We need a folding four-rotor drone for crop spraying, sold to contractors who drive from field to field and work alone or in pairs. We'd make about 1,000 a year. It has to carry our 30 litre spray kit: 33.7 kg full, of which 3.7 kg is tank and gear. The tank body is 310 mm wide. It hangs from four lugs for M6 screws, 392 mm apart across the machine and 125 mm fore and aft, and its pump wants battery voltage, fused at 10 A, plus a CAN line. Customers already own our packs: 14 cells, 51.8 V, 30 Ah, 8.4 kg, 210 x 145 x 138 mm with a carrying handle on top. Keep that pack, and let them swap it without tools.

Our flight people want 34 kgf from each rotor at full throttle, and at least 7 minutes in the air with a full tank on 80% of the charge. Folded, it must fit a space 950 wide, 1,150 long and 950 high in a van. Two people lift it in, so no more than 36 kg with the pack but without the spray kit. One person should be able to unfold it by hand, no tools. An arm must never come loose in flight, and the operator has to be able to tell that it's locked.

It lives in pesticide mist, dust, hose-downs and 40 °C sun. People land badly, so plan for 2 g with a full tank, all of it on one side. It needs satellite heading, because a compass is hopeless next to these currents.

**Design reasoning**

**1. What the numbers ask**

My mass budget is 28.7 kg without the spray kit. Adding up the pieces gives about 32.5 kg, because the castings come out heavier, so I size with that: 32.5 + 33.7 = 66.2 kg at take-off.

- Hover: 66.2 / 4 = 16.6 kgf per rotor, half of the 34 kgf asked.
- Full thrust: 334 N on each arm.
- Bad landing: 66.2 x 9.81 x 2 = 1.3 kN on one side.

**2. Propeller and motor**

The propeller is 1,022 mm across. A 30 inch one (762 mm) needs about 1,022 / 762 = 1.34 times the hover power. That turns 180 A into 241 A and leaves 0.8 x 30 / 241 h = 6 minutes, which fails. A 48 inch one (1,219 mm) nearly touches its neighbour, since front and rear rotors stand 1,223 mm apart. At 1,022 the gap is 200 mm.

Each hub is driven directly by an outer-rotor motor of 95 rpm/V, or 0.10 N·m/A. At 80 A it gives 8 N·m, against about 7.1 in hover with the tank full. Its peak is 14.6 N·m, at 146 A, and the controller allows 150 A. Two 6002 bearings carry the shaft.

**3. Folding arms longer than the body**

An arm is 714 mm from hinge to rotor and 788 to its tip. Folded straight down, it would hit the ground, because the hinges stand only 445 and 494 mm up. Folded flat along the sides, front and rear arms would collide, because their hinges are 507 mm apart.

So both cross beams and their hinge axes lean 12° forward, and each tube leaves its hinge 5.5° out of the hinge's plane. Folded, the front arm rises rearward at 17.5° and the rear arm falls forward at 17.5°. The tubes pass 49 + 507 x tan 17.5° = 209 mm apart in height, less about 8 because their roots lean only 12°. Open, at 118°, the lean would tip the front arms down and the rear arms up by 5.6°, and the 5.5° takes that out.

**4. Frame round the tank**

Two 40 x 40 x 2 rails stand 392 mm apart, as the lugs do, with M6 rivet nuts in their tops. That leaves 352 mm between them for the 310 mm tank. The rails fall 7.7° to the rear, and so does the tank, so its outlet belongs at the rear.

The cross beams are 40 x 70 x 2 box in 6061-T6. Full thrust bends them by up to 334 N x 0.69 m = 230 N·m, about 40 MPa at the bolt holes. Each rotor also stands 358 mm beyond its beam, which puts 120 N·m into the rail's end. Cast rail ends take this on two M6 bolts, and two 6 mm dowels stop them twisting.

The pack sits behind the tank, in a folded cradle under two cam-buckle straps, where it offsets part of the tank's weight ahead of the rotors' centre.

**5. Hinge with an open middle**

Full thrust bends the hinge by 334 x 0.714 = 238 N·m. One long pin would block the cables, so each arm turns on two short 12 mm shoulder screws, one above and one below, with about 30 mm free between their tips. The bushes are about 76 mm apart and bear 3.1 kN each, or 43 MPa on 12 x 6 mm.

The fork is two ribbed A380 die castings. The arm's socket has thick, highly loaded ears, so it is gravity cast in A356 and heat-treated to T6, which pressure castings with trapped gas don't take well. I estimate 105 MPa at an ear's root against a yield near 190; the first castings get a proof load, and their fatigue life must be worked out before release.

The arm is a 50 x 2 carbon tube, 592 long and 275 g. The same tube in aluminium weighs 480 g. At the socket's mouth it bears 203 N·m / 3,480 mm³ = 58 MPa.

**6. A lock that pulls**

Thrust stands about 13° off the fold axis, so it tries to turn the arm: 334 N x 0.146 m + 14.2 N·m of rotor torque = 63 N·m. A plain drop-in pin would hold that, but with play. I use a lever that draws a hook over a bar on the arm and passes dead centre by 8°. The hook is set to 1,000 N on about 95 mm, or 95 N·m, so the arm stays on its stop.

The lever can still be shut with the arm short of its stop. A spring leaf on the arm therefore drops over a peg on the lever, and it does so only when both are home. Its click is the operator's sign.

**7. Blades that fold**

The blades are moulded in PA6-GF30 and turn on 10 mm steel sleeves. A 155 g blade pulls about 5.1 kN at 3,700 rpm, or 36 MPa averaged over the 10.1 x 14 eye. I haven't yet worked out what damp PA6 bears there, flight after flight, at 40 °C; that must be done before release. Foam holders keep the folded blades on the arms.

**8. Legs**

Two skids of 24 x 1.5 tube are bolted under the hinge blocks by the blocks' own bolts. With 650 N on each leg of one skid, the tube bears about 130 MPa where it leaves its socket; 6061-T6 yields at 276.

**9. Power, wiring and spray**

At full thrust the shafts take 4 x 14.6 x 387 = 22.6 kW, or 436 A before losses. I take the pack and its anti-spark plug to allow 600 A for 10 s. Two copper bars of 60 mm² on the power board spread the current.

The leads to the arms run inside rails, beams, hinges and tubes. Each arm has a connector in its root, so it comes off whole. The main leads may reach 130 to 145 °C in the shut rail, by estimate, so their insulation is FEP, good for 200 °C.

The controllers are potted and sit under gasketed, finned lids. The motor trays and barrels have drains. The two satellite antennas stand 364 mm apart on the plastic front cover and give the heading.

**Making, at 1,000 a year**

- Die casting in A380: rail ends, hinge cheeks, latch levers, leg sockets, pod housings and clamps, controller lids, stator carriers, bells. Most come four to a drone, which pays for the dies. They need draft, and are machined mainly at holes, threads and fits.
- Gravity die casting: arm sockets.
- Injection moulding: blades (4,000 a year of each hand), red ASA covers, electronics case, clear lamp domes.
- Sawn and drilled: beams, rails, bus bars. Bent tube: skids. Laser-cut and folded: cradle, bulkhead, case lid.
- Turned: shafts, spacers, bearing covers, latch barrels. Milled in 7075: hubs and straps.
- Die-cut: gaskets, bungs, blade holders.
- Bought: tubes, magnets and windings, controllers, bearings, bushes, springs, connectors, pack.

**Assembly and service**

1. Set the nuts, sleeves and dowels; bolt the rail ends to the beams; glue and screw the rails on.
2. Close the cheeks round the beams and put the bolts through; add the arm clips, then the skids, and tighten the nuts.
3. Build each motor, pod and arm on the bench.
4. Hang the arms, plug in their looms, fit the latches, then hubs and blades.
5. Fit the case, board and receivers, then the covers, cradle and bulkhead.
6. Strap in the pack, plug it in, slide on the blade holders.

**Check against the brief**

- Spray kit: the mounting is met, with lugs at 392 x 125, 352 mm between the rails and a 10 A fused outlet with CAN. Flying with it full is to be tested, as hover takes 7.1 of the motors' rated 8 N·m.
- 34 kgf per rotor: not shown yet, as the sum leaves no margin; to be tested. With a peak of 14 N·m my estimate is 33.5, slightly short. Scaled from hover, which is less kind, 34 kgf takes 7.1 x 34 / 16.55 = 14.6 N·m, so that is the motor's peak. It draws about 146 A, which the controller allows but which heats the windings a little more than 140 A would. If the bench shows less than 34 kgf, the motor needs a longer stack.
- 7 minutes: to be tested. 0.8 x 30 / 180 h = 8 minutes with the tank kept full.
- Folded size: met, about 840 x 1,015 x 830 against 950 x 1,150 x 950.
- 36 kg: about 32.5 by sum; to be weighed.
- Unfolding by hand: no tools needed. The lever's force, 50 to 100 N by estimate, is to be tested.
- Locking: to be tested, with vibration. On paper the hook holds 95 N·m against 63, and the catch's click tells the operator.
- Pack swap: no tools, two buckles and one plug. The brief doesn't give the plug or peak current of the packs already sold, so I have to ask whether they match.
- 2 g on one skid: to be tested.
- Spray, dust and heat: to be tested, the main leads first.
- Satellite heading: provided; accuracy to be tested.

Weak spots that stay open:

- The blade holders stand in the blades' path and must come off before the rotors start. One left on could be torn off or break a blade and hit someone, so the speed controllers must turn each rotor slowly first and refuse to run up a blocked one. That function isn't in the model yet, and the torque for that turn has still to be found by test, before release.
- The blades are thick for a moulding, so the first shots get cut open for voids and their eyes pull-tested.
- The pod's clamp cap runs close to yield when its M4 screws are tightened fully, so they are tightened with a torque driver set to 1.5 N·m, about two thirds of that. Each screw then pulls about 1.5 / (0.2 x 0.004) = 1,900 N, against 334 x 173 / 61 / 2 = 470 N that full thrust asks of each front one.

design.py (build123d, millimetres) builds the pieces and their assembly, and ends with product, the parts list, where each made piece names the folder of its shop programs. Its other words: bodies: what moves as one, the first standing still; joins: how the copies of a body hold; joints: a tree, each at 0 in the pose drawn; stops: copies that meet at the end of a range; springs: their two ends; cables: drawn only; order: each copy with the way it comes from, and how far; show: about six seconds of the product at work; limbs: a latch, tab or flap that bends as part of its piece; carries: the load of its use; yearly: how many are made in a year; spec: the ratings, loads, sizes and flows of such a product; drives: what moves each axis; tools: tool points with their payload; balances: it walks, flies, swims or balances. Part 1 of 4:

FILE: design.py
"""Folding four-rotor spraying drone, 30 litre class, folded for transport. The front is at -y."""

import functools
import math
from collections import namedtuple

from build123d import *


DRAFT, CORE_DRAFT, SHUT_OFF = 1.5, 3, 4  # outside and inside faces of castings; where one half of a die shuts on the other
PITCH = {3: 0.5, 4: 0.7, 5: 0.8, 6: 1, 10: 1.5}
CLEAR = {3: 3.4, 4: 4.5, 5: 5.5, 6: 6.6}
RIVET_HOLE, SINK, LEAD_IN = 6, 1, 0.4  # countersunk rivet nuts M4; the chamfer on a reamed hole's mouth

# Frame. Each cross beam has its own axes: x along it, z along its two hinge axes.
LEAN = 12  # both beams lean forward
FRONT = Pos(0, -248, 494) * Rot(LEAN, 0, 0)
REAR = Pos(0, 259, 445) * Rot(LEAN, 0, 0)
FRONT_HINGE_X, REAR_HINGE_X = 249, 270
BEAM_W, BEAM_H, BEAM_WALL, BEAM_SHORT = 40, 70, 2, 30  # a beam ends BEAM_SHORT inside its hinge axes
RAIL_X, RAIL_W, RAIL_WALL, RAIL_LIFT = 196, 40, 2, 3
RAIL_FLANGE, RAIL_SPIGOT, RAIL_BOLT, RAIL_SCREW_AT, RAIL_SCREW_X = 6, 50, 28.5, 34, 9
RAIL_PINS, RAIL_PIN_D, RAIL_PIN_LONG = [(s * 14, s * RAIL_BOLT) for s in (-1, 1)], 6, 10  # two dowels keep each flange from twisting on its beam
RAIL_PIN_PRESS, RAIL_PIN_SLIDE = RAIL_PIN_D - 0.02, RAIL_PIN_D + 0.1  # their reamed holes in flange and beam
CABLE_HOLE, TANK_AT = 25, 175  # the tank's middle, along the rails
TANK_SEATS, TANK_NUT_HOLE = (135, 260), 9  # the tank's four lugs are bolted to rivet nuts M6 in the rails' tops

# Arm clip: the folded tube at the origin, x toward the rail
CLIP_ALONG, ARM_CLIP_T, CLIP_JAW, CLIP_LEG, CLIP_SCREWS = 85, 12, 25.6, 12, (-44, -58)
FRONT_CLIP_SEAT, REAR_CLIP_SEAT = -3.5, 1  # where the barb holds the tube
FINGER_ROOT, FINGER_DEEP, FINGER_SLOT, BARB, FINGER_BEND = 50, 10, 3, 2.9, 2.4  # the barb lets go at 40 N: with the pivots' friction 14 N m, or 0.6 g sideways

# Hinge. Block axes: x outward, y the way the folded arm points. Socket axes: y along the arm.
OPEN_YAW, STOP_YAW = 118, -1  # the arm, measured outward from the block's y
CHEEK_IN, CHEEK_FLOOR, CHEEK_TOP = BEAM_H / 2, 38.5, 45
HINGE_BOLTS = [(x, y) for x in (-42, -86) for y in (-10, -60)]
HINGE_DOWELS, DOWEL_D, DOWEL_LONG = HINGE_BOLTS[1::2], 8, 12  # hollow, round the two bolts beside the beam
BEAM_BOLTS, HINGE_SLEEVE_D, HINGE_SLEEVE_IN = HINGE_BOLTS[::2], 9, 2.5  # sleeves through the beam seat in both cheeks: they take the shear and the bolts' squeeze
BOLT_SEAT, PIVOT_SEAT, EAR_IN, EAR_OUT = 40, 41.5, 19, 27.5
BUSH_OD, PIVOT_D, PIVOT_THREAD, PIVOT_SHOULDER, SOCKET_TOP, SOCKET_GAP = 14, 12, 10, 16, 35, 16.7
SPRING_H, SPRING_SEAT_D, EAR_FACE = 1.7, 26, 33.85  # the faced ears have 0.15 of play to each bush's flange
PIVOT_FLOOR = PIVOT_SEAT + SPRING_H - PIVOT_SHOULDER  # the shoulder is tightened on it with 12 N m, which squeezes the disc spring by 0.35
TUBE_D, TUBE_WALL, TUBE_OFFSET, TUBE_SKEW = 50, 2, 21, 5.5
EAR_FLOOR = 23  # the ears are cored down to it, so that they freeze before the wall that feeds them
EAR_ROOT_R, EAR_POCKET_R = 14, 3.5  # the ears meet in an arch
EAR_POCKET = [(10.5, 2), (30, 19.5), (-0.5, 19.5), (-0.5, 11), (6, 9.5)]
ROOT_BACK, ROOT_FRONT, ROOT_IN, ROOT_OUT = 18, 42, -8.5, 51  # the square root of the socket, whose flanks are the stops
SOCKET_D, SOCKET_FLOOR, SOCKET_MOUTH, CROSS_BOLT_AT, CROSS_PAD = 58, -18, 64, 50, 31  # along the tube from ROOT_FRONT
ARM_LENGTH = 714  # hinge to rotor
LUG_OUT, BAR_D, BAR_AT, LEVER_AT = 25, 8, (76, 70), (83, 48)  # bar and lever pivot beside the open socket

# Latch. Lever axes: the pivot at the origin, x through the bar when shut.
LEVER_IN, LEVER_OUT, LEVER_LONG, LEVER_TAB = 12, 18.2, 72, 50
BARREL_D, BARREL_AT, BARREL_BOSS = 12, (-14, -2), 9  # 8 degrees past dead centre
LEVER_PARKED, LEVER_OPEN = 57.5, -100  # from shut
PEG_D, PEG_R, PEG_ANGLE = 6, 22, 55  # stops the lever both ways
HOOK_D, HOOK_R, HOOK_TAIL, HOOK_TIP, HOOK_THREAD = 6, 7.3, 11.5, 5, 25  # the throat is 0.6 wider than the bar
HOOK_PARKED, HOOK_RANGE = 8.3, (-4.2, 66)  # from hooked: where its spring lays it on the block; the lever's web and the stop pin
HOOK_STOP_AT, HOOK_STOP_D, HOOK_WIRE, HOOK_COIL = (-13.5, -13.4), 3, 0.9, 14.4
CATCH_AT, CATCH_SCREWS, CATCH_T, CATCH_W, CATCH_EYE, CATCH_PEG_TOP = (85.5, 85), (52, 59.5), 0.5, 15, 8, 27.6  # under the socket's lug, in its axes
BARREL_FLAT, FLAT_HALF, FLAT_R = 5, 9, 3  # a nut on each flat sets the hook's pull to 1,000 N: 94 N m against 63 at full thrust
CLIP_GROOVE, CLIP_T, CLIP_AT = 9, 1.1, 10.6

# Pod. Axes: the origin where the rotor's axis meets the tube's, x to the tip, z up the rotor.
POD_ROLL = 12  # stands the rotor upright on the open arm
POD_D, POD_BACK, POD_TIP, TUBE_END, CLAMP_SLIT = 57, -173, 58, -98, 1
CLAMP_SCREWS, CLAMP_LUG, CLAMP_BOSS = [(x, y) for x in (-158, -112) for y in (-32.5, 32.5)], 7, 13
CLAMP_RIBS, BOX_RIBS = (-144, -135, -126), (-97, -89, -81)
GUSSET_AT, GUSSET_T, GUSSET_OUTLINE = 5.5, 3, [(34, 0), (33.5, -13, 10), (12, -24.5)]  # on each side of the cap's bosses: they lead the screws' pull into its shell
GUSSET_XS = [x + s * GUSSET_AT for x, _ in CLAMP_SCREWS[::2] for s in (-1, 1)]
BOX_BACK, BOX_FRONT, BOX_HALF, BOX_TOP, BOX_GASKET = -167, -65, 30, 50, 0.8
LID_SCREWS, LID_T, FIN_H, FIN_PITCH, FINS = [(x, y) for x in (-162, -70) for y in (-13, 13)], 3.5, 11, 7, 11
SEAT_Z, MOTOR_SCREW_Z = 39, 31
MOTOR_SCREWS = [(x, y) for x in (-22, 22) for y in (-34, 34)]
LAMP_SCREW_AT, LEAD_X = 5, -90
PHASE_X, PHASE_YS, PHASE_BUSH, PHASE_D, PHASE_PAD = -46.5, (-10, 0, 10), 8, 5.3, 31  # each phase lead leaves the barrel through a bush that seals its hole
PHASE_BUSH_LOW, PHASE_BUSH_LONG = 23, 21
POD_PIN_X, POD_PIN_D, POD_PIN_LOW, POD_PIN_LONG = -135, 6, 21.5, 10  # a dowel in the tube sets the roll and keeps the pod on
TRAY_DRAINS, BARREL_DRAIN = (-40, 0), 46
NOZZLE_PAD, NOZZLE_STEP, NOZZLE_LOW = (-24, 42), -38, -48
ARM_PLUG, ARM_PLUG_X, ARM_PLUG_FROM, ARM_PLUG_MID, ARM_PLUG_TO, BUNG_T = (12, 22), 10, 10, 34, 64, 12  # in the tube's root, where it is drawn out by its leads

# Motor, 111 x 18 outer rotor, heights from its seat
MOTOR_D, YOKE_BORE, MAGNET_BORE, RING_LOW, RING_TOP = 120, 116.4, 112, 13, 38
STATOR_D, STATOR_BORE, STACK_LOW, STACK_H, SLOTS, POLES = 111, 76, 16, 18, 36, 42
BELL_UNDER, BELL_TOP, BELL_HUB, BELL_FOOT, BELL_BEVEL, VANES = 45, 48, 35.5, 35, 1.2, 20
BEARING_D, BEARING_BORE, BEARING_W, BEARING_LOW, BEARING_HIGH = 32, 15, 9, 5, 23  # 6002
SHAFT_SEAT, SHAFT_HEAD, SHAFT_END, SHAFT_GROOVE = 17, 20, 2, 14.3
COVER_SCREW_R, COVER_T = 21, 2

HUB_TOP, STRAP_UNDER, STRAP_TOP, BLADE_BOLT, HUB_SCREW_R, HUB_SCREW_SEAT = 57, 73, 79, 41, 16, 52.5
HUB_OUTLINE = [(13, 55, 12), (-13, 55, 12), (-13, 27, 8), (-23, 14, 12), (-23, -14, 12), (-13, -27, 8), (-13, -55, 12), (13, -55, 12), (13, -27, 8), (23, -14, 12), (23, 14, 12), (13, 27, 8)]
HUB_POST, HUB_SCREW_WELL = [(-7, 17, 3), (7, 17, 3), (7, 25, 3), (-7, 25, 3)], 8
STRAP_OUTLINE = [(12, 54, 11), (-12, 54, 11), (-12, 32, 10), (-9, 22, 10), (-9, -22, 10), (-12, -32, 10), (-12, -54, 11), (12, -54, 11), (12, -32, 10), (9, -22, 10), (9, 22, 10), (12, 32, 10)]
STRAP_GROOVE_W, STRAP_GROOVE_L, STRAP_GROOVE_DEEP, STRAP_HOLE = 8, 58, 2, 6.1
BLADE_ROOT_D, BLADE_ROOT_H, SLEEVE_D, WASHER_T = 28, 14, 10, 0.5  # the root fills the height under the strap: its eye carries the blade's pull
BLADE_SPRING_T, BLADE_SPRING_ROOM = 0.5, STRAP_UNDER - HUB_TOP - BLADE_ROOT_H - 2 * WASHER_T  # the wave washer under the strap, 1.8 high when free
# along the blade; leading and trailing edge across it; their heights; thickness. The neck rises at the angle of lift to centrifugal pull, so that it is hardly bent
BLADE_ROWS = [(4, 13, -13, 0, 0, 6.3), (18, 17, -19, 1.3, -0.7, 6.3), (32, 19, -27, 5.2, -4.8, 6.5), (55, 23, -37, 10, -10, 6.5), (90, 27, -44, 12, -13, 6.5), (140, 27, -42, 10, -11, 6.5), (220, 24, -35, 6, -8.4, 6.5), (310, 20, -29, 3.1, -6.1, 6.2), (390, 16, -23, 1.6, -4.6, 4.4), (445, 12, -19, 0.6, -3.6, 3), (470, 2, -17, -1.2, -3.7, 2.3)]
# share of the chord, share of the thickness: full inboard, for stiffness in torsion; outboard the mass lies at 37% of the chord, against flutter
BLADE_INBOARD = [(0, 0), (0.04, 0.66), (0.13, 0.95), (0.3, 1), (0.52, 0.96), (0.76, 0.62), (1, 0)]
BLADE_OUTBOARD = [(0, 0), (0.03, 0.64), (0.1, 0.95), (0.21, 1), (0.38, 0.66), (0.64, 0.17), (1, 0)]
BLADE_BLEND = (220, 340)  # where the one section runs into the other
BLADE_NOSE, BLADE_TAIL, BLADE_NECK_EDGE, BLADE_NECK, BLADE_GATE = 1.8, 1, 5.8, 50, 14.2  # the neck swells to a full section where it meets the root
BLADE_FILLET, BLADE_GROOVE, BLADE_WEB = 1.5, (9.5, 11.7), 3.6  # between neck and root; the groove that cores the root from both sides
BLADE_RIBS, BLADE_RIB_T = 12, 1.8  # across the groove: they tie the eye to the rim
BLADE_PIN, BLADE_BORE = 9.7, 10.1  # the eye is cored with draft and drilled straight, so that it bears over its whole height

# Blade holder: the tube at the origin, x away from the body
HOLDER_T, HOLDER_GRIP = 12, 49
HOLDER_OUTLINE = [(-53, 139, 14), (108, 139, 14), (112, 58, 14), (74, -48, 10), (-10, -66, 10), (-48, -64, 12), (-54, -37, 12), (-12, -17, 0), (-12, 17, 0), (-53, 32, 6)]
HOLDER_SLOT = [(-38, 82), (92, 82), (92, 124), (-38, 124)]
HOLDER_NOTCHES, HOLDER_NOTCH_D = (5, 50, 95), 13  # ways for spray hoses

# Skids
SKID_D, SKID_WALL, SKID_BEND, FOOT_D, FOOT_BORE, FOOT_LONG = 24, 1.5, 48, 34, 23, 145
FRONT_LEG_AT, REAR_LEG_AT, REAR_LEG_SPLAY, SKID_TOE_Y = (-64, -35), (-62, 35), 13, -332
LEG_FLANGE, LEG_SOCKET_D, LEG_SOCKET_LONG, LEG_SEAT, LEG_BOLT_AT, LEG_PAD = 6, 33, 37, 8, 26, 16.5

# Front cover: faces as a point and an outward normal, right half
COVER_WALL, COVER_LOW, COVER_CHIN = 2.5, 446, 437
INSIDE_R = COVER_WALL / 2  # in the corners of both covers and of the electronics case
WING = [((103, -366, 541), (0.04, -1, 0.09)), ((188, -363, 538), (0.4, -1, 0.09)), ((216, -300, 450), (1, 0, 0.03)), ((150, -222, 560), (0, 1, 0.05)), ((103, -366, 541), (-1, -0.9, 0.1)), ((84, -300, 541), (-1, 0, 0.05)), ((125, -335, 555), (0.11, -0.27, 1)), ((103, -366, 541), (0.13, -0.53, 1)), ((202, -290, 558), (1, -0.27, 1)), ((203, -351, 535), (0.7, -0.7, 1))]
BAND = [((100, -336, 563), (0, -0.27, 1)), ((100, -336, 563), (0, -0.85, 1)), ((100, -354, 545), (0, -1, 0.05)), ((79, -246, 587), (-1, -0.1, 0.4)), ((120, -246, 587), (1, -0.16, 0.6)), ((100, -243, 587), (0, 1, 0.1))]
MIDDLE = [((0, -357, 538), (0, -1, 0.04)), ((0, -357, 538), (0, -1, 0.6)), ((0, -348, 553), (0, -0.18, 1)), ((0, -280, 564), (0, 1, 0.06)), ((112, 0, 500), (1, 0, 0.05)), ((-112, 0, 500), (-1, 0, 0.05))]
CAP_AT, CAP_SEAT, CAP_SEAT_D, CAP_SEAT_R, CAP_D, CAP_H, CAP_SCREW_R = (182, -271), 578, 55, 2, 47, 21, 16
COVER_SCREW_AT, TAB_TOP = (107, -357), 538
RADIO_AT = (62, -51)  # the radio's antenna, inside the left wing's face
POST_X, POST_LONG = 141, 40  # standoffs on the front beam

# Rear shell, in the rear beam's axes, right half
SHELL_PLAN = [(112, 45, 60), (138, 37, 8), (145, 29, 8), (172, 24, 30), (198, 0, 40), (210, -24, 0)]
SHELL_FACE = [(164, -40, 8), (168, 48, 4), (207, 48, 4), (207, 86, 14), (150, 80, 20), (116, 80, 8), (97, 106, 12), (40, 113, 200)]
SHELL_END, SHELL_WELL_D = -19, 10.5  # both ends stop in a land; the screws' wells, at their floors
SHELL_SCREWS = [(x, z) for x in (-80, 80) for z in (-18, 20)]

# Electronics case, on the front beam's face: z forward, y up
CASE_HALF, CASE_LOW, CASE_HIGH, CASE_DEEP, CASE_WALL, CASE_FLANGE, CASE_GASKET = 138, -29, 36, 60, 2.5, 8.5, 1.2
CASE_STOP_D = 6  # a collar round each lid screw stops the lid at the gasket's squeezed height
CASE_ENTRIES, GLAND_X, GLAND_Z = (-88, 88, 119), -56, 36  # left pods, right pods, mains
PUMP_AT, PUMP_HOLE, PUMP_SCREW, PUMP_D = (-119, 19), 16, 16, 6  # the spray gear's outlet on the beam's rear face, and its lead
POD_LEADS, LEAD_PITCH, LOOM_X, MAIN_D, MAIN_PITCH = ((1, 5.3, "red"), (0, 4, "grey"), (-1, 5.3, "black")), 5.5, 3.2, 8, 9  # level, diameter, colour
CASE_SCREWS = [(x, y) for x in (-72, 72) for y in (-19, 25)]
BOARD_W, BOARD_H, BOARD_T, BOARD_Y, BOARD_Z = 130, 56, 2, 4, 10
BOARD_HOLES = [(x, y) for x in (-60, 60) for y in (-23, 23)]
BUS_LONG, BUS_W, BUS_T, BUS_Y = 108, 15, 4, 19  # plus above, minus below; 60 mm2 carry the drives' current, and the board none of it
POD_STUDS, MAIN_STUD = (0, -22, 21, -44), 46  # M5, in the order of the arms; M6
POD_LUG, MAIN_LUG = (5, 10, 1.5, 11, 7, 17, 90), (6, 14, 2.5, 13, 10, 22, 45)  # stud, palm's width, thickness and reach, barrel's diameter, length and angle
SIGNAL_X, PUMP_PLUG_X, PLUG_H = (40, 48), -58, 7  # front pods, rear pods
CONTROLLER_BOX, RECEIVER_BOX, RECEIVER_X, SOCKET_PITCH, SOCKET_BELOW = (72, 38, 18), (30, 38, 14), 92, 11, 5
LAMP_BOARD_D, LAMP_BOARD_T, LAMP_PLUG_AT, CONTROLLER_H = 44, 1.6, 14, 15
SHEET_T, SHEET_R, EDGE_BREAK = 2, 2, 0.3  # the cut edges of lid and bulkhead are chamfered, and the cradle's tumbled

# Battery, 14 cells, 30 Ah, in its cradle
BATTERY, BATTERY_AT, STRAP_W, STRAP_X, STRAP_T = (210, 145, 138), (0, 150, 326), 25, 72, 1.5
CRADLE_SCREWS, INLET_X = [(x, z) for x in (-121, 121) for z in (-20, 20)], 145
BULKHEAD_Y, BULKHEAD_BOLTS, BULKHEAD_RAIL, BULKHEAD_SCREW = 73, (46, 118), 138, 12  # its rear face; heights from the cradle's underside
INLET_HOLE, INLET_SCREW, INLET_HOOD, POLE_PITCH = 30, 27, 28, 18  # the socket's insulating hood lines the hole

DOWN, UP = (0, 0, -1), (0, 0, 1)
ON_FLOOR = (Align.CENTER, Align.CENTER, Align.MIN)
Bore = namedtuple("Bore", "at along d depth kind", defaults=["plain"])  # kind: plain, ream, tap, blind tap, sunk, flat
Flap = namedtuple("Flap", "start end angle points holes flaps", defaults=[(), ()])  # it lies left of start to end


def sin(degrees):
    return math.sin(math.radians(degrees))


def cos(degrees):
    return math.cos(math.radians(degrees))


def tan(degrees):
    return math.tan(math.radians(degrees))


def polar(r, angle):
    return r * cos(angle), r * sin(angle)


def spot(frame, x=0, y=0, z=0):
    return (frame * Pos(x, y, z)).position


def way(frame, *direction):
    return (spot(frame, *direction) - frame.position).normalized()


def rect(x0, x1, y0, y1):
    return [(x0, y0), (x1, y0), (x1, y1), (x0, y1)]


def twin(half):
    """A whole outline from its right half."""
    return [*half, *((-p[0], *p[1:]) for p in reversed(half))]


def outline(points, r=0, inset=0):
    """A closed wire through corners (x, y) or (x, y, radius), moved inward by inset."""
    corners = [Vector(p[0], p[1]) for p in points]
    sense = math.copysign(1, sum(a.cross(b).Z for a, b in zip(corners, corners[1:] + corners[:1])))
    runs = []
    for k, p in enumerate(corners):
        come, go = (p - corners[k - 1]).normalized(), (corners[(k + 1) % len(corners)] - p).normalized()
        turn = math.atan2(come.cross(go).Z, come.dot(go))
        left = Vector(0, 0, 1).cross(come + go).normalized()
        p = p + left * (sense * inset / math.cos(turn / 2))
        radius = points[k][2] if len(points[k]) > 2 else r
        radius = radius and max(radius - inset * math.copysign(1, turn * sense), 0.3)
        reach, sag = radius * abs(math.tan(turn / 2)), radius * (1 / math.cos(turn / 2) - 1)
        runs.append((p - come * reach, p + left * math.copysign(sag, turn), p + go * reach))
    edges = []
    for k, (start, middle, end) in enumerate(runs):
        edges.append(Edge.make_line(runs[k - 1][2], start))
        if (end - start).length > 1e-6:
            edges.append(Edge.make_three_point_arc(start, middle, end))
    return Wire(edges)


def prism(points, z0, z1, r=0):
    return Solid.extrude(Pos(0, 0, z0) * Face(outline(points, r)), (0, 0, z1 - z0))


def drafted(points, z0, z1, r=2, angle=DRAFT):
    """A prism that is widest at z0 and narrows toward z1."""
    return Solid.make_loft([Pos(0, 0, z0) * outline(points, r), Pos(0, 0, z1) * outline(points, r, abs(z1 - z0) * tan(angle))], ruled=True)


def parted(points, z, r=2, angle=DRAFT, bevel=0):
    """A prism from -z to z that is widest in the middle."""
    levels = sorted({(s * at, at * tan(angle) + more) for s in (-1, 1) for at, more in ((0, 0), (z - bevel, 0), (z, bevel))})
    return Solid.make_loft([Pos(0, 0, at) * outline(points, r, inset) for at, inset in levels], ruled=True)


def peg(x, y, d, z0, z1, angle=DRAFT):
    """A round boss or core pin, d across at z0, narrower at z1."""
    return Solid.make_cone(d / 2, d / 2 - abs(z1 - z0) * tan(angle), abs(z1 - z0), Plane((x, y, z0), z_dir=(0, 0, z1 - z0)))


def rod(start, along, d, length):
    return Solid.make_cylinder(d / 2, length, Plane(Vector(start), z_dir=Vector(along)))


def lathed(profile):
    """A body of revolution about z from corners (r, z)."""
    return Solid.revolve(Plane.XZ * Face(outline(profile)), 360, Axis.Z)


def ring(outside, bore, z0, z1):
    return lathed(rect(bore / 2, outside / 2, z0, z1))


def bores(holes):
    """What the drills, reamers and taps take away; threads stand at their major diameter."""
    cuts = []
    for hole in holes:
        r, profile = hole.d / 2, [(0, -0.5), (hole.d / 2, -0.5), (hole.d / 2, hole.depth)]
        if sink := {"sunk": SINK, "ream": LEAD_IN, "flat": LEAD_IN}.get(hole.kind):
            profile[1:2] = [(r + sink, -0.5), (r + sink, 0), (r, sink)]
        if hole.kind == "blind tap":
            r, deep = (hole.d - PITCH[hole.d]) / 2, hole.depth + 3 * PITCH[hole.d]
            profile += [(r, hole.depth), (r, deep), (0, deep + 0.6 * r)]
        else:
            profile += [(0, hole.depth + 0.6 * r * (hole.kind != "flat"))]
        cuts.append(Plane(Vector(hole.at), z_dir=Vector(hole.along)) * lathed(profile))
    return cuts


def threads(holes):
    return [{"male": False, "d": h.d, "pitch": PITCH[h.d], "from": list(Vector(h.at)), "to": list(Vector(h.at) + Vector(h.along) * h.depth)} for h in holes if "tap" in h.kind]


def edge_frame(flap):
    return Plane((*flap.start, 0), x_dir=Vector(*flap.end) - Vector(*flap.start), z_dir=UP).location


def folded(points, holes, flaps, t=SHEET_T, at=Location()):
    """The panels and bends of a sheet piece; holes are (x, y, d)."""
    solids = [at * prism(points, 0, t).cut(*(rod((x, y, -1), UP, d, t + 2) for x, y, d in holes)) if holes else at * prism(points, 0, t)]
    for flap in flaps:
        edge, long = at * edge_frame(flap), math.dist(flap.start, flap.end)
        axis = t + SHEET_R if flap.angle > 0 else -SHEET_R
        solids.append(edge * Solid.revolve(Plane.XZ * Face(outline(rect(0, long, 0, t))), abs(flap.angle), Axis((0, 0, axis), (flap.angle, 0, 0))))
        solids += folded(flap.points, flap.holes, flap.flaps, t, edge * Pos(0, 0, axis) * Rot(flap.angle, 0, 0) * Pos(0, 0, -axis))
    return solids


def mirrored(part, plane):
    with BuildPart() as other:
        add(part.mirror(plane))
    return other.part


def cast_or_machined(casting, holes, machined):
    with BuildPart() as piece:
        add(casting)
        if machined:
            add(bores(holes), mode=Mode.SUBTRACT)
    return piece.part


# ---------------------------------------------------------------- frame

RAIL_FROM, RAIL_TO = spot(FRONT, 0, BEAM_W / 2, RAIL_LIFT), spot(REAR, 0, -BEAM_W / 2, -RAIL_LIFT)
RAIL_SPAN = (RAIL_TO - RAIL_FROM).length
RAIL_MITRE = (RAIL_TO - RAIL_FROM).get_angle(way(FRONT, 0, 1, 0))
RAIL_FACE = Rot(-RAIL_MITRE, 0, 0)  # the beam's face, seen from a rail end: z along the rail, y up
RAIL_START = RAIL_FLANGE / cos(RAIL_MITRE)
RAIL_CORE = rect(-14.5, 14.5, -12, 12)
RAILS = [Plane(RAIL_FROM + Vector(s * RAIL_X, 0, 0), x_dir=(-1, 0, 0), z_dir=RAIL_TO - RAIL_FROM).location for s in (1, -1)]
FRONT_BLOCK, REAR_BLOCK = FRONT * Pos(FRONT_HINGE_X, 0, 0), REAR * Pos(REAR_HINGE_X, 0, 0) * Rot(180, 0, 0)  # the right ones
BULKHEAD = Pos(0, BULKHEAD_Y, BATTERY_AT[2] - SHEET_T) * Rot(90, 0, 0)


def tube_frame(hand=1):
    """In the socket's axes: y along the tube."""
    return Pos(TUBE_OFFSET, ROOT_FRONT) * Rot(hand * TUBE_SKEW, 0, 0)


def clip_frame(block, hand=1):
    return block * tube_frame(hand) * Plane((0, CLIP_ALONG, 0), x_dir=(-1, 0, 0), z_dir=(0, hand, 0)).location


def beam_holes(hinge_x, side):
    """Holes that both beams have; side is 1 where the rails lie behind the beam."""
    holes = []
    for s in (-1, 1):
        holes += [Bore((s * (hinge_x + x), side * y, BEAM_H / 2), DOWN, HINGE_SLEEVE_D, BEAM_H + 1, "ream") for x, y in BEAM_BOLTS]
        holes += [Bore((s * RAIL_X, BEAM_W / 2, z), (0, -1, 0), CLEAR[6], BEAM_W + 1) for z in (-RAIL_BOLT, RAIL_BOLT)]
        holes += [Bore((s * RAIL_X, side * BEAM_W / 2, side * RAIL_LIFT), (0, -side, 0), CABLE_HOLE, 3)]
        holes += [Bore((s * RAIL_X - x, side * BEAM_W / 2, side * y), (0, -side, 0), RAIL_PIN_SLIDE, 3, "ream") for x, y in RAIL_PINS]
    return holes


FRONT_BEAM_HOLES = [
    *beam_holes(FRONT_HINGE_X, 1),
    *(Bore((x, -BEAM_W / 2, 0), (0, 1, 0), CABLE_HOLE, 3) for x in CASE_ENTRIES),
    *(Bore((x, -BEAM_W / 2, z), (0, 1, 0), RIVET_HOLE, 3, "sunk") for x, z in CASE_SCREWS),
    *(Bore((x, 0, BEAM_H / 2), DOWN, RIVET_HOLE, 3, "sunk") for x in (-POST_X, POST_X)),
    *(Bore((PUMP_AT[0], s * BEAM_W / 2, PUMP_AT[1]), (0, -s, 0), PUMP_HOLE, 3) for s in (-1, 1)),
    *(Bore((PUMP_AT[0] + x, BEAM_W / 2, PUMP_AT[1]), (0, -1, 0), RIVET_HOLE, 3, "sunk") for x in (-PUMP_SCREW, PUMP_SCREW)),
]
REAR_BEAM_HOLES = [
    *beam_holes(REAR_HINGE_X, -1),
    Bore((INLET_X, -BEAM_W / 2, 0), (0, 1, 0), INLET_HOLE, 3),
    *(Bore((INLET_X, -BEAM_W / 2, z), (0, 1, 0), RIVET_HOLE, 3, "sunk") for z in (-INLET_SCREW, INLET_SCREW)),
    *(Bore((x, -BEAM_W / 2, z), (0, 1, 0), RIVET_HOLE, 3, "sunk") for x, z in CRADLE_SCREWS),
    *(Bore((x, BEAM_W / 2, z), (0, -1, 0), RIVET_HOLE, 3, "sunk") for x, z in SHELL_SCREWS),
]


def beam(hinge_x, holes):
    with BuildPart() as tube:
        with BuildSketch(Plane.YZ):
            Rectangle(BEAM_W, BEAM_H)
            Rectangle(BEAM_W - 2 * BEAM_WALL, BEAM_H - 2 * BEAM_WALL, mode=Mode.SUBTRACT)
        extrude(amount=hinge_x - BEAM_SHORT, both=True)
        add(bores(holes), mode=Mode.SUBTRACT)
    return tube.part


def make_front_beam():
    return beam(FRONT_HINGE_X, FRONT_BEAM_HOLES)


def make_rear_beam():
    return beam(REAR_HINGE_X, REAR_BEAM_HOLES)


CLIP_NUTS = [spot(RAILS[0].inverse() * clip_frame(block), 0, y) for block in (FRONT_BLOCK, REAR_BLOCK) for y in CLIP_SCREWS]
BULKHEAD_NUTS = [spot(RAILS[0].inverse() * BULKHEAD, 0, BULKHEAD_RAIL + y, SHEET_T + SHEET_R + BULKHEAD_SCREW) for y in (-10, 10)]
RAIL_HOLES = [
    *(Bore((x, RAIL_W / 2, z), (0, -1, 0), CLEAR[5], RAIL_W + 1) for x in (-RAIL_SCREW_X, RAIL_SCREW_X) for z in (RAIL_SCREW_AT, RAIL_SPAN - RAIL_SCREW_AT)),
    *(Bore((0, RAIL_W / 2, z), (0, -1, 0), TANK_NUT_HOLE, 3) for z in TANK_SEATS),
    *(Bore((s * RAIL_W / 2, p.Y, p.Z), (-s, 0, 0), RIVET_HOLE, 3, "sunk") for p in (*CLIP_NUTS, *BULKHEAD_NUTS) for s in (-1, 1)),  # in both flanks, so that one rail serves either side
]


def make_side_rail():
    with BuildPart() as rail:
        with BuildSketch(Plane.XY.offset(-RAIL_W)):
            Rectangle(RAIL_W, RAIL_W)
            Rectangle(RAIL_W - 2 * RAIL_WALL, RAIL_W - 2 * RAIL_WALL, mode=Mode.SUBTRACT)
        extrude(amount=RAIL_SPAN + 2 * RAIL_W)
        split(bisect_by=Plane(Pos(0, 0, RAIL_START) * RAIL_FACE), keep=Keep.TOP)
        split(bisect_by=Plane(Pos(0, 0, RAIL_SPAN - RAIL_START) * RAIL_FACE), keep=Keep.BOTTOM)
        add(bores(RAIL_HOLES), mode=Mode.SUBTRACT)
    return rail.part


RAIL_END_HOLES = [
    *(Bore(spot(RAIL_FACE, 0, y - RAIL_LIFT, 0), way(RAIL_FACE, *UP), CLEAR[6], RAIL_FLANGE + 0.5) for y in (-RAIL_BOLT, RAIL_BOLT)),
    *(Bore(spot(RAIL_FACE, x, y - RAIL_LIFT, 0), way(RAIL_FACE, *UP), RAIL_PIN_PRESS, RAIL_FLANGE + 0.5, "ream") for x, y in RAIL_PINS),
    *(Bore((x, s * 17.5, RAIL_SCREW_AT), (0, -s, 0), 5, 8.5, "tap") for x in (-RAIL_SCREW_X, RAIL_SCREW_X) for s in (-1, 1)),
]


def make_rail_end(machined=True):
    """A flange on the beam and a hollow spigot in the rail, with the cables' way through it."""
    with BuildPart() as end:
        add(drafted(rect(-22, 22, -37.5, 33), -15, 22, 6))
        split(bisect_by=Plane(RAIL_FACE).offset(RAIL_FLANGE), keep=Keep.BOTTOM)
        add(drafted(rect(-18.1, 18.1, -18.1, 18.1), -15, RAIL_SPIGOT, 2.5, 0.75))
        split(bisect_by=Plane(RAIL_FACE), keep=Keep.TOP)
        add(drafted(RAIL_CORE, -15, RAIL_SPIGOT + 1, 4), mode=Mode.SUBTRACT)
    return cast_or_machined(end.part, RAIL_END_HOLES, machined)


def clip_face(hinge_x):
    """Where a clip's leg lies on the rail."""
    return hinge_x + TUBE_OFFSET - RAIL_X - RAIL_W / 2


def clip_holes(hinge_x):
    return [Bore((clip_face(hinge_x) - CLIP_LEG, y, 0), (1, 0, 0), CLEAR[4], CLIP_LEG + 1) for y in CLIP_SCREWS]


def clip_outline(hinge_x, seat_x, heel):
    """A stiff jaw over the tube, a springy finger with a barb under it, and a leg."""
    face, slot, under, low = clip_face(hinge_x), FINGER_SLOT - CLIP_JAW, -CLIP_JAW - FINGER_DEEP, CLIP_SCREWS[-1] - 7
    mouth = [(-17, CLIP_JAW, 3), (28.5, CLIP_JAW, 25), (28.5, slot, 2), (FINGER_ROOT, slot, 1.4), (FINGER_ROOT, -CLIP_JAW, 1.4)]
    finger = [(seat_x - 6, -CLIP_JAW, 6), (seat_x - 12.5, BARB - CLIP_JAW, 2), (seat_x - 26, -CLIP_JAW - 4, 2), (seat_x - 24, under, 2), (face - CLIP_LEG, under, 3)]
    return [*mouth, *finger, (face - CLIP_LEG, low, 2), (face, low, 2), *heel, (36, 39, 30), (8, 46, 30), (-17, 40, 6)]


FRONT_CLIP = clip_outline(FRONT_HINGE_X, FRONT_CLIP_SEAT, [(clip_face(FRONT_HINGE_X), -18, 1), (78, -18, 3), (78, -6, 6)])
REAR_CLIP = clip_outline(REAR_HINGE_X, REAR_CLIP_SEAT, [(clip_face(REAR_HINGE_X), -20, 12)])


def arm_clip(points, hinge_x):
    with BuildPart() as clip:
        extrude(Face(outline(points)), amount=ARM_CLIP_T / 2, both=True)
        add(bores(clip_holes(hinge_x)), mode=Mode.SUBTRACT)
    return clip.part


def make_front_arm_clip():
    return arm_clip(FRONT_CLIP, FRONT_HINGE_X)


def make_rear_arm_clip():
    return arm_clip(REAR_CLIP, REAR_HINGE_X)


# ---------------------------------------------------------------- hinge and latch

OPEN = Rot(0, 0, -OPEN_YAW)  # the open socket, in the block's axes
LATCH = Pos(*LEVER_AT) * Rot(0, 0, math.degrees(math.atan2(BAR_AT[1] - LEVER_AT[1], BAR_AT[0] - LEVER_AT[0])))  # the shut lever, in the socket's axes
SHUT = OPEN * LATCH
BAR_REACH = math.dist(BAR_AT, LEVER_AT)
PEG_AT = spot(SHUT, *polar(PEG_R, PEG_ANGLE))


def opened(points):
    return [(*tuple(spot(OPEN, p[0], p[1]))[:2], *p[2:]) for p in points]


CHEEK_OUTLINE = [(-95, 19.5, 4), (-30, 19.5, 3), *opened([(-25, -42, 3), (-25, 67, 6), (-2, 73, 30), (24, 69, 30), (45, 56, 20), (56, 44, 4), (56, 17, 2)]), (-15, -69, 4), (-95, -69, 8)]
CHEEK_POCKETS = [
    *(opened(p) for p in ([(-21.5, 15), (-5, 15), (-5, 68), (-21.5, 63.5)], [(-2, 16), (17, 12), (17, 66), (-2, 69)], [(20, 10.5), (35, 7), (35, 58), (20, 65.5)], [(38, 6), (52.5, 3), (52.5, 42), (38, 56)], [(-21.5, -12), (-15.3, -12), (-15.3, 12), (-21.5, 12)], [(16, -12), (50, -14), (51, -1), (16, 7.5)])),
    rect(-91.5, -66, -1, 16), rect(-63, -31, -1, 16), rect(-77, -51, -33, -4), rect(-77, -51, -50, -36), rect(-77, -51, -65.5, -53), rect(-91.5, -80, -51, -19), rect(-48, -37, -51, -19), [(-34, -65.5), (-18, -65.5), (-16, -56), (-24, -48.5), (-34, -42)],
    [(-34, -29), (-19, -4), (-34, -4)], [(-28, -1), (-15.5, -1), (-14, 9), (-28, 16)], [(-23, 36.5), (-26.5, 18.5), (-10.5, 11.5), (-3, 26)],
]
LATCH_EAR = opened([(53, 21, 1.5), (60, 21, 3), (90.5, 43, 6.5), (90.5, 56, 6.5), (62, 58.5, 4), (57.2, 38.3, 0), (53, 38.3, 1.5)])
EAR_STEP = drafted(opened(rect(56, 130, 19.5, 75)), CHEEK_IN, EAR_IN, 0, SHUT_OFF)  # the parting steps down round the ear, along the face of its web
CHEEK_PINS = [peg(0, 0, BUSH_OD - 0.6, CHEEK_TOP, CHEEK_IN - 1, 2), *(peg(x, y, 6.2, CHEEK_TOP, 22, 2) for x, y in HINGE_BOLTS)]
CHEEK_HOLES = [
    Bore((0, 0, PIVOT_SEAT), DOWN, BUSH_OD, PIVOT_SEAT - CHEEK_IN + 1, "ream"),
    Bore(spot(SHUT, 0, 0, EAR_OUT), DOWN, 6.05, EAR_OUT - EAR_IN + 1, "ream"),
    *(Bore((x, y, BOLT_SEAT), DOWN, CLEAR[6], BOLT_SEAT + 1 if y < -BEAM_W else 6) for x, y in HINGE_BOLTS),
    *(Bore((x, y, 0), UP, DOWEL_D + 0.02, DOWEL_LONG / 2 + 0.3, "ream") for x, y in HINGE_DOWELS),
]
SLEEVE_SEATS = [Bore((x, y, CHEEK_IN), UP, HINGE_SLEEVE_D + 0.05, HINGE_SLEEVE_IN, "flat") for x, y in BEAM_BOLTS]


@functools.cache
def cheek_casting():
    """Half of the fork: a ribbed plate, the wall that stops the open arm, the folded stop and the latch's ear."""
    flank = ROOT_OUT + CHEEK_IN * -tan(DRAFT)
    with BuildPart() as cheek:
        add(drafted(CHEEK_OUTLINE, CHEEK_IN, CHEEK_TOP))
        add(drafted(opened(rect(flank, 56, -6, 41)), CHEEK_IN, 0, 2))
        add(drafted([(-88, -65.5), (-41, -65.5), (-27.5, -45), (-31.5, -42.5), (-43.5, -61), (-88, -61)], CHEEK_IN, 0, 1.5))
        add([peg(x, y, 13.6, CHEEK_IN, 0) for x, y in HINGE_DOWELS])
        inner = ROOT_IN + CHEEK_IN * tan(DRAFT)
        add(Rot(0, 0, -STOP_YAW) * drafted(rect(inner - 16, inner, 24.5, 31), CHEEK_IN, 22, 1.5))
        add(drafted(LATCH_EAR, EAR_IN, EAR_OUT))
        add(drafted(opened(rect(52, 60, 20.5, 38.8)), CHEEK_IN, EAR_IN, 0) - EAR_STEP)
        add(peg(PEG_AT.X, PEG_AT.Y, PEG_D + 0.2, EAR_IN, LEVER_IN + 0.5))
        add([drafted(p, CHEEK_TOP, CHEEK_FLOOR, 2, 4) for p in CHEEK_POCKETS], mode=Mode.SUBTRACT)
        add(drafted(opened([(61, 26), (76, 37.5), (74, 52), (61, 48)]), EAR_OUT, EAR_IN + 4, 2, 4), mode=Mode.SUBTRACT)
        add([peg(0, 0, SPRING_SEAT_D - 0.6, CHEEK_TOP, PIVOT_SEAT + 0.4, 5), *(peg(x, y, 12, CHEEK_TOP, BOLT_SEAT, 5) for x, y in HINGE_BOLTS)], mode=Mode.SUBTRACT)
        add([*CHEEK_PINS, *(peg(x, y, 6.2, 0, 21, 2) for x, y in HINGE_DOWELS)], mode=Mode.SUBTRACT)
    return cheek.part


def make_hinge_cheek_a(machined=True):
    with BuildPart() as cheek:
        add(cheek_casting())
        if machined:
            add(rod((0, 0, PIVOT_SEAT), UP, SPRING_SEAT_D, CHEEK_TOP), mode=Mode.SUBTRACT)
            add(bores([*SLEEVE_SEATS, *CHEEK_HOLES]), mode=Mode.SUBTRACT)
    return cheek.part


def make_hinge_cheek_b(machined=True):
    return mirrored(make_hinge_cheek_a(machined), Plane.XY)


ALONG_X = Plane.YZ.location  # draws in y and z, and extrudes along x
ALONG_Y = Plane.ZX.location  # draws in z and x, and extrudes along y
EAR_GAP = ALONG_X * drafted(rect(-30, ROOT_BACK + 0.6, -SOCKET_GAP, SOCKET_GAP), 95, -20, EAR_ROOT_R, 0.9)
LUG_GAP = ALONG_X * drafted(rect(48, 112, -EAR_IN - 0.9, EAR_IN + 0.9), 95, TUBE_OFFSET, 2, 0.9)
SOCKET_CORE = tube_frame() * ALONG_Y * lathed([(0, -30), (20.5, -30), (20.5, SOCKET_FLOOR + 1.5), (23.5, SOCKET_FLOOR + 1.5), (23.5, SOCKET_MOUTH), (0, SOCKET_MOUTH)])
SOCKET_BORE, SOCKET_TRIM = TUBE_D + 0.1, -12.1  # with the glue line; where the gate is milled off
TUBE_SEAT = Bore(spot(tube_frame(), 0, SOCKET_MOUTH), way(tube_frame(), 0, -1, 0), SOCKET_BORE, SOCKET_MOUTH - SOCKET_FLOOR, "flat")
PIVOT_WELLS = [Bore((0, 0, s * EAR_FACE), (0, 0, -s), PIVOT_D, EAR_FACE - PIVOT_FLOOR, "flat") for s in (-1, 1)]
SOCKET_HOLES = [
    *(Bore((0, 0, s * PIVOT_FLOOR), (0, 0, -s), PIVOT_THREAD, 15, "tap") for s in (-1, 1)),
    *(Bore((x, CATCH_AT[1], s * LUG_OUT), (0, 0, -s), 3, 7, "tap") for x in CATCH_SCREWS for s in (-1, 1)),
    Bore((*BAR_AT, LUG_OUT), DOWN, BAR_D - 0.03, 2 * LUG_OUT + 1, "ream"),
    Bore(spot(tube_frame(), 0, CROSS_BOLT_AT, CROSS_PAD), way(tube_frame(), *DOWN), CLEAR[5], 2 * CROSS_PAD + 1),
]


@functools.cache
def socket_casting():
    """The tube's sleeve, with a square root, two pivot ears behind it and two latch lugs beside it."""
    sleeve = tube_frame() * rod((0, SOCKET_FLOOR - 2, 0), (0, 1, 0), SOCKET_D, SOCKET_MOUTH - SOCKET_FLOOR + 2)
    lugs = parted([(TUBE_OFFSET + 6, 60.5, 2), (84.5, 62.5, 7), (84.5, 77, 7), (48, 100, 6), (TUBE_OFFSET + 6, 100, 2)], LUG_OUT)
    ears = parted([(-12.5, -12.5, 12), (7, -12.5, 12), (42, ROOT_BACK + 3, 2), (-7.5, ROOT_BACK + 3, 2), (-12.5, 4, 10)], SOCKET_TOP, bevel=2)  # leads them in between the bushes
    lug_pockets = [[(47, 65), (69, 66), (69, 70.5), (47, 73)], [(47, 76), (69, 73.5), (72, 79), (67, 81.5), (47, 81.5)]]
    root_pockets = [rect(-2.5, 12, 24.5, 38), rect(16.5, 25.5, 24.5, 38), rect(30, 47, 24.5, 38)]
    throat = tube_frame() * rod((0, SOCKET_FLOOR - 16, 0), (0, 1, 0), TUBE_D, 16)  # the wall round the cables' way
    with BuildPart() as socket:
        add([parted(rect(ROOT_IN, ROOT_OUT, ROOT_BACK - 1.5, ROOT_FRONT), SOCKET_TOP, 3), ears, lugs, parted(rect(-12.5, -6, 18.8, 37), 11, 1)])  # the last is the gate's land
        add([EAR_GAP, LUG_GAP], mode=Mode.SUBTRACT)
        for s in (-1, 1):
            add([drafted(p, s * LUG_OUT, s * (LUG_OUT - 2.5), 1.5, 6) for p in lug_pockets], mode=Mode.SUBTRACT)
            add([drafted(p, s * SOCKET_TOP, s * 12, 2.5, CORE_DRAFT) for p in root_pockets], mode=Mode.SUBTRACT)
            add(drafted(EAR_POCKET, s * SOCKET_TOP, s * EAR_FLOOR, EAR_POCKET_R, CORE_DRAFT) - throat, mode=Mode.SUBTRACT)
            add(peg(0, 0, 8, s * SOCKET_TOP, s * (SOCKET_GAP - 2.5), 2), mode=Mode.SUBTRACT)
        add([sleeve, *(tube_frame() * peg(0, CROSS_BOLT_AT, 15, s * 26, s * CROSS_PAD, 12) for s in (-1, 1))])
        add(SOCKET_CORE, mode=Mode.SUBTRACT)
    return socket.part


def make_arm_socket_a(machined=True):
    with BuildPart() as socket:
        add(socket_casting())
        if machined:
            add([prism(rect(-20, 60, -20, ROOT_FRONT + 5), s * EAR_FACE, s * CHEEK_TOP) for s in (-1, 1)], mode=Mode.SUBTRACT)
            add(prism(rect(-20, SOCKET_TRIM, 15, 40), -1, 12), mode=Mode.SUBTRACT)
            add(bores([TUBE_SEAT, *PIVOT_WELLS, *SOCKET_HOLES]), mode=Mode.SUBTRACT)
    return socket.part


def make_arm_socket_b(machined=True):
    return mirrored(make_arm_socket_a(machined), Plane.XY)


LEVER_OUTLINE = [(BARREL_AT[0] - BARREL_BOSS, 7.8, 8.9), (BARREL_AT[0] - BARREL_BOSS, -17, 8.9), (LEVER_LONG, -17, 1.5), (LEVER_LONG, -11.5, 1.5), (40, -3.6, 10), (12, -3.6, 3), (4, 7.8, 6)]
LEVER_GAP = ALONG_Y * drafted(rect(-LEVER_IN - 0.35, LEVER_IN + 0.35, -40, 90), 12, -13, 2, 1.2)
LEVER_MOUTH = ALONG_Y * drafted(rect(-LEVER_IN - 0.1, LEVER_IN + 0.1, -39, 11), 0, -20, 2, 1.2)
LEVER_HOLES = [
    Bore((*BARREL_AT, LEVER_OUT), DOWN, BARREL_D, 2 * LEVER_OUT + 1, "ream"),
    Bore((*HOOK_STOP_AT, LEVER_OUT), DOWN, HOOK_STOP_D - 0.02, 2 * LEVER_OUT + 1, "ream"),
    *(Bore((0, 0, s * LEVER_OUT), (0, 0, -s), 5, 8, "tap") for s in (-1, 1)),
]
CATCH_PEG = spot(LATCH.inverse(), *CATCH_AT)


def make_latch_lever_a(machined=True):
    """Two flanges on a web, with a finger tab that stands up and the safety catch's peg below."""
    with BuildPart() as lever:
        add([parted(LEVER_OUTLINE, LEVER_OUT), *(drafted(rect(54, LEVER_LONG - 0.5, -17.4, -12.6), 0, z, 1.8) for z in (LEVER_TAB, 1 - LEVER_OUT))])
        add([LEVER_GAP, LEVER_MOUTH], mode=Mode.SUBTRACT)
        for s in (-1, 1):
            add([drafted(p, s * LEVER_OUT, s * (LEVER_OUT - 2.5), 1.5, 6) for p in (rect(13, 30, -14, -6.5), [(32.5, -14), (52, -14), (52, -9.6), (39, -6.5), (32.5, -6.5)])], mode=Mode.SUBTRACT)
        add(peg(CATCH_PEG.X, CATCH_PEG.Y, PEG_D + 0.3, 3 - LEVER_OUT, -CATCH_PEG_TOP))
    return cast_or_machined(lever.part, LEVER_HOLES, machined)


def make_latch_lever_b(machined=True):
    return mirrored(make_latch_lever_a(machined), Plane.XY)


BARREL_R, BARREL_HALF = BARREL_D / 2 - 0.025, 18
BARREL_HOLES = [Bore((BARREL_FLAT, 0, 0), (-1, 0, 0), HOOK_D + 0.2, BARREL_D)]


def make_latch_barrel():
    with BuildPart() as barrel:
        Cylinder(BARREL_R, 2 * BARREL_HALF)
        chamfer(barrel.edges().filter_by(GeomType.CIRCLE), 0.5)
        add([ring(20, CLIP_GROOVE, s * CLIP_AT, s * (CLIP_AT + CLIP_T + 0.05)) for s in (-1, 1)], mode=Mode.SUBTRACT)
        add([ALONG_Y * prism(rect(-FLAT_HALF, FLAT_HALF, s * BARREL_FLAT, s * 15), -BARREL_D, BARREL_D, FLAT_R) for s in (-1, 1)], mode=Mode.SUBTRACT)
        add(bores(BARREL_HOLES), mode=Mode.SUBTRACT)
    return barrel.part


HOOK_SPAN = math.dist(BARREL_AT, (BAR_REACH, 0))
HOOK_SHANK = math.sqrt(HOOK_SPAN**2 - HOOK_R**2) - (HOOK_R - (HOOK_D + BAR_D) / 2)  # the bar lies in the bottom of the bend

HOOK_ANGLE = math.degrees(math.asin(-BARREL_AT[1] / HOOK_SPAN) - math.asin(HOOK_R / HOOK_SPAN))  # in the lever


def make_latch_hook():
    """Hardened: 1,000 N bend it by 540 MPa, and dead centre by 790."""
    with BuildPart() as hook:
        with BuildLine():
            Line((-HOOK_TAIL, 0), (HOOK_SHANK, 0))
            CenterArc((HOOK_SHANK, HOOK_R), HOOK_R, -90, 180)
            Line((HOOK_SHANK, 2 * HOOK_R), (HOOK_SHANK - HOOK_TIP, 2 * HOOK_R))
        with BuildSketch(Plane.YZ.offset(-HOOK_TAIL)):
            Circle(HOOK_D / 2)
        sweep()
    return hook.part


HOOK_TURN = HOOK_ANGLE + HOOK_PARKED
HOOK_STOP = spot((Pos(*BARREL_AT) * Rot(0, 0, HOOK_TURN)).inverse(), *HOOK_STOP_AT)  # seen from the hook
SPRING_LEGS = [  # the tips on the stop pin and behind the hook's shank
    Vector(*polar(HOOK_STOP.length + 3, math.degrees(math.atan2(HOOK_STOP.Y, HOOK_STOP.X) + math.asin((HOOK_STOP_D + HOOK_WIRE) / 2 / HOOK_STOP.length))), 9.5),
    Vector(12, -(HOOK_D + HOOK_WIRE) / 2, -2.5),
]


def make_hook_spring():
    """Round the barrel: it swings the hook out of the lever, so that the bar snaps in as the arm opens."""
    with BuildPart() as spring:
        add(ring(HOOK_COIL + HOOK_WIRE, HOOK_COIL - HOOK_WIRE, 6, 10))
        for tip, z in zip(SPRING_LEGS, (9.5, 6.5)):
            out = Vector(tip.X, tip.Y)
            add(rod(out.normalized() * HOOK_COIL / 2 + Vector(0, 0, z), out, HOOK_WIRE, out.length - HOOK_COIL / 2))
        add(rod(SPRING_LEGS[1], UP, HOOK_WIRE + 0.02, 9.6))
    return spring.part


CATCH_ROOT, CATCH_END, CATCH_LIFT = CATCH_SCREWS[-1] + 3, CATCH_AT[0] + CATCH_EYE, 7  # the peg lifts it by so many degrees
CATCH_SHEET = (
    [(CATCH_SCREWS[0] - 5, -CATCH_W / 2, 3), (CATCH_END, -CATCH_W / 2), (CATCH_END, CATCH_W / 2), (CATCH_SCREWS[0] - 5, CATCH_W / 2, 3)],
    [*((x, 0, CLEAR[3]) for x in CATCH_SCREWS), (CATCH_AT[0], 0, CATCH_EYE)],
    [Flap((CATCH_END, CATCH_W / 2), (CATCH_END, -CATCH_W / 2), 30, [(0, 0), (CATCH_W, 0), (CATCH_W, 9, 4), (0, 9, 4)])],
)


def make_safety_catch():
    """A leaf on the arm whose eye drops over the lever's peg only when the arm is on its stop and the lever is shut; 8 N on its tab free it."""
    with BuildPart() as catch:
        add(folded(*CATCH_SHEET, CATCH_T))
    return catch.part


TUBE_LONG = ARM_LENGTH - ROOT_FRONT + TUBE_END - SOCKET_FLOOR


def make_arm_tube():
    with BuildPart() as tube:
        add(ALONG_Y * ring(TUBE_D, TUBE_D - 2 * TUBE_WALL, SOCKET_FLOOR, SOCKET_FLOOR + TUBE_LONG))
        add(rod((0, CROSS_BOLT_AT, -TUBE_D), UP, CLEAR[5], 2 * TUBE_D), mode=Mode.SUBTRACT)
        add(Rot(0, -POD_ROLL, 0) * rod((0, ARM_LENGTH - ROOT_FRONT + POD_PIN_X, -TUBE_D), UP, POD_PIN_D + 0.05, 2 * TUBE_D), mode=Mode.SUBTRACT)
    return tube.part


def make_left_arm_tube():
    return mirrored(make_arm_tube(), Plane.XY)


def plug_block(z0, z1, inset=0):
    """A length of the arm's connector: z along the tube."""
    thick, wide = (size / 2 - inset for size in ARM_PLUG)
    return prism(rect(-wide, wide, ARM_PLUG_X - thick, ARM_PLUG_X + thick), z0, z1, 3 - inset)


def make_arm_plug():
    with BuildPart() as plug:
        add([plug_block(ARM_PLUG_MID, ARM_PLUG_TO), plug_block(ARM_PLUG_MID - 12, ARM_PLUG_MID, 1.48)])
    return plug.part


def make_loom_socket():
    with BuildPart() as socket:
        add(plug_block(ARM_PLUG_FROM, ARM_PLUG_MID))
        add(plug_block(ARM_PLUG_MID - 12.5, ARM_PLUG_MID, 1.5), mode=Mode.SUBTRACT)
    return socket.part


def make_tube_bung():
    """Holds the arm's plug, and keeps spray out of the tube."""
    with BuildPart() as bung:
        Cylinder(TUBE_D / 2 - TUBE_WALL + 0.5, BUNG_T, align=ON_FLOOR)
        add(plug_block(0, BUNG_T, 0.5), mode=Mode.SUBTRACT)
    return bung.part


def make_blade_holder():
    with BuildPart() as holder:
        with BuildSketch():
            add(Face(outline(HOLDER_OUTLINE)))
            add(Face(outline(HOLDER_SLOT, 6)), mode=Mode.SUBTRACT)
            Circle(HOLDER_GRIP / 2, mode=Mode.SUBTRACT)
            with Locations(*(polar(TUBE_D / 2 + 1, a) for a in HOLDER_NOTCHES)):
                Circle(HOLDER_NOTCH_D / 2, mode=Mode.SUBTRACT)
        extrude(amount=HOLDER_T)
    return holder.part


# ---------------------------------------------------------------- pod and motor

POD_CORE = ALONG_X * lathed([(0, TUBE_END - 2), (23.3, TUBE_END - 2), (TUBE_D / 2, POD_TIP - 2), (TUBE_D / 2 + 1.8, POD_TIP), (0, POD_TIP)])
CLAMP_ROOM = ((rod((-300, 0, 0), (1, 0, 0), TUBE_D, 300) + prism(rect(-300, 0, -60, 60), -60, 0)) & drafted(rect(-280, TUBE_END + 1.6, -70, 70), -35, 30, 0)).solid()
MOTOR_LUGS = [[(*p, r) for p, r in zip(rect(x - 5.4, x + 5.4, math.copysign(27.3, y), math.copysign(39.4, y)), (0, 0, 5.2, 5.2))] for x, y in MOTOR_SCREWS]
MOTOR_POSTS = [drafted(p, MOTOR_SCREW_Z, 0, angle=-SHUT_OFF) for p in MOTOR_LUGS]  # under each lug: a low rib on the tray, and outside it the screw's well
MOTOR_SCREW_WELLS = [post - drafted(rect(-60, 60, -29.6, 29.6), 0, SEAT_Z, 0, -1) for post in MOTOR_POSTS]
POD_PIN_CORE = peg(POD_PIN_X, 0, POD_PIN_D - 0.4, POD_PIN_LOW, POD_PIN_LOW + POD_PIN_LONG, CORE_DRAFT)
CLAMP_BOSS_PINS = [[peg(x, y, 3.2, z, CLAMP_BOSS / 2, CORE_DRAFT) for x, y in CLAMP_SCREWS] for z in (0, CLAMP_BOSS)]  # core the bosses from below and above
HOUSING_HOLES = [
    *(Bore((x, y, 0), UP, 4, 14.5, "tap") for x, y in CLAMP_SCREWS),
    *(Bore((x, y, BOX_TOP), DOWN, 3, 8, "blind tap") for x, y in LID_SCREWS),
    *(Bore((x, y, SEAT_Z), DOWN, CLEAR[4], SEAT_Z - MOTOR_SCREW_Z + 0.5) for x, y in MOTOR_SCREWS),
    *(Bore((POD_TIP - LAMP_SCREW_AT, s * POD_D / 2, 0), (0, -s, 0), 3, 4.5, "tap") for s in (-1, 1)),
    *(Bore((x, 17, NOZZLE_LOW + 5), (0, -1, 0), CLEAR[4], 35) for x in (-1, 27)),
    *(Bore((PHASE_X, y, PHASE_PAD), DOWN, PHASE_BUSH, 14) for y in PHASE_YS),
    *(Bore((x, s * 29.3, 16), (0, -s, 0), 4, 4.3) for x in TRAY_DRAINS for s in (-1, 1)),
    Bore((BARREL_DRAIN, 0, -POD_D / 2), UP, 3, 4.5),
    Bore((POD_PIN_X, 0, TUBE_D / 2), UP, POD_PIN_D - 0.02, POD_PIN_LOW + POD_PIN_LONG - TUBE_D / 2, "ream"),
]


def clamp_flange(side):
    return rect(CLAMP_SCREWS[0][0] - 7, CLAMP_SCREWS[-1][0] + 7, side * 25.5, side * 39.4)


@functools.cache
def housing_casting():
    """A barrel with the controller's box and the motor's seat above it, and the nozzle pad below."""
    barrel = rod((POD_BACK - 5, 0, 0), (1, 0, 0), POD_D, POD_TIP - POD_BACK + 5) & parted(rect(POD_BACK, 90, -50, 50), 35, 0)
    with BuildPart() as housing:
        add(drafted(rect(BOX_BACK - 0.9, BOX_FRONT + 0.9, -BOX_HALF - 0.9, BOX_HALF + 0.9), 0, BOX_TOP, 7, 1))
        add(drafted(rect(-56, 36, -29.3, 29.3), 0, SEAT_Z, 10, 1))
        add([drafted(rect(*NOZZLE_PAD, -17, 17), -20, NOZZLE_STEP, 4), drafted(rect(-14, 40, -16.3, 16.3), NOZZLE_STEP, NOZZLE_LOW, 4)])
        add(drafted(rect(BOX_BACK + 2.4, BOX_FRONT - 2.4, -BOX_HALF + 2.4, BOX_HALF - 2.4), BOX_TOP, 12, 4, 1.5), mode=Mode.SUBTRACT)
        add(drafted(rect(-52.5, 32.5, -26, 26), SEAT_Z, 10, 7, 1.5), mode=Mode.SUBTRACT)
        add([drafted(rect(-11, 37, -13.6, 13.6), NOZZLE_LOW, -22, 3, 2), drafted(rect(NOZZLE_PAD[0] + 3, -14.6, -13.6, 13.6), NOZZLE_STEP, -22, 2, CORE_DRAFT)], mode=Mode.SUBTRACT)
        add([barrel, drafted(rect(-54, PHASE_X + 7, -17, 17), 16, PHASE_PAD, 1), peg(POD_PIN_X, 0, 12, 26, LID_UNDER - CONTROLLER_H - 0.5)])
        add([drafted(rect(x - 4, x + 4, y - 3.8, y + 3.8), 21, BOX_TOP, 2.5, 1) for x, y in LID_SCREWS])
        add([peg(x, y, 10, 0, CLAMP_BOSS) for x, y in CLAMP_SCREWS])
        add([*MOTOR_POSTS, *(drafted(p, MOTOR_SCREW_Z, SEAT_Z) for p in MOTOR_LUGS)])
        add([drafted(clamp_flange(s), 0, 4, 5) for s in (-1, 1)])
        add([drafted(rect(x - 2, x + 2, s * 29, s * 33.5), 0, BOX_TOP - 6, 1.4, 1.1) for x in (*CLAMP_RIBS, *BOX_RIBS) for s in (-1, 1)])
        add(drafted(rect(BOX_FRONT - 1, -54, -2.5, 2.5), 25, SEAT_Z - 1, 1))
        add([POD_CORE, CLAMP_ROOM, POD_PIN_CORE, *MOTOR_SCREW_WELLS, *CLAMP_BOSS_PINS[0], *CLAMP_BOSS_PINS[1]], mode=Mode.SUBTRACT)
        add([drafted(rect(TUBE_END + 3, -75, -15, 15), 30, 10, 4, CORE_DRAFT), *(peg(PHASE_X, y, PHASE_BUSH - 0.5, PHASE_PAD, 16, CORE_DRAFT) for y in PHASE_YS)], mode=Mode.SUBTRACT)  # cable ways
    return housing.part


def make_pod_housing(machined=True):
    return cast_or_machined(housing_casting(), HOUSING_HOLES, machined)
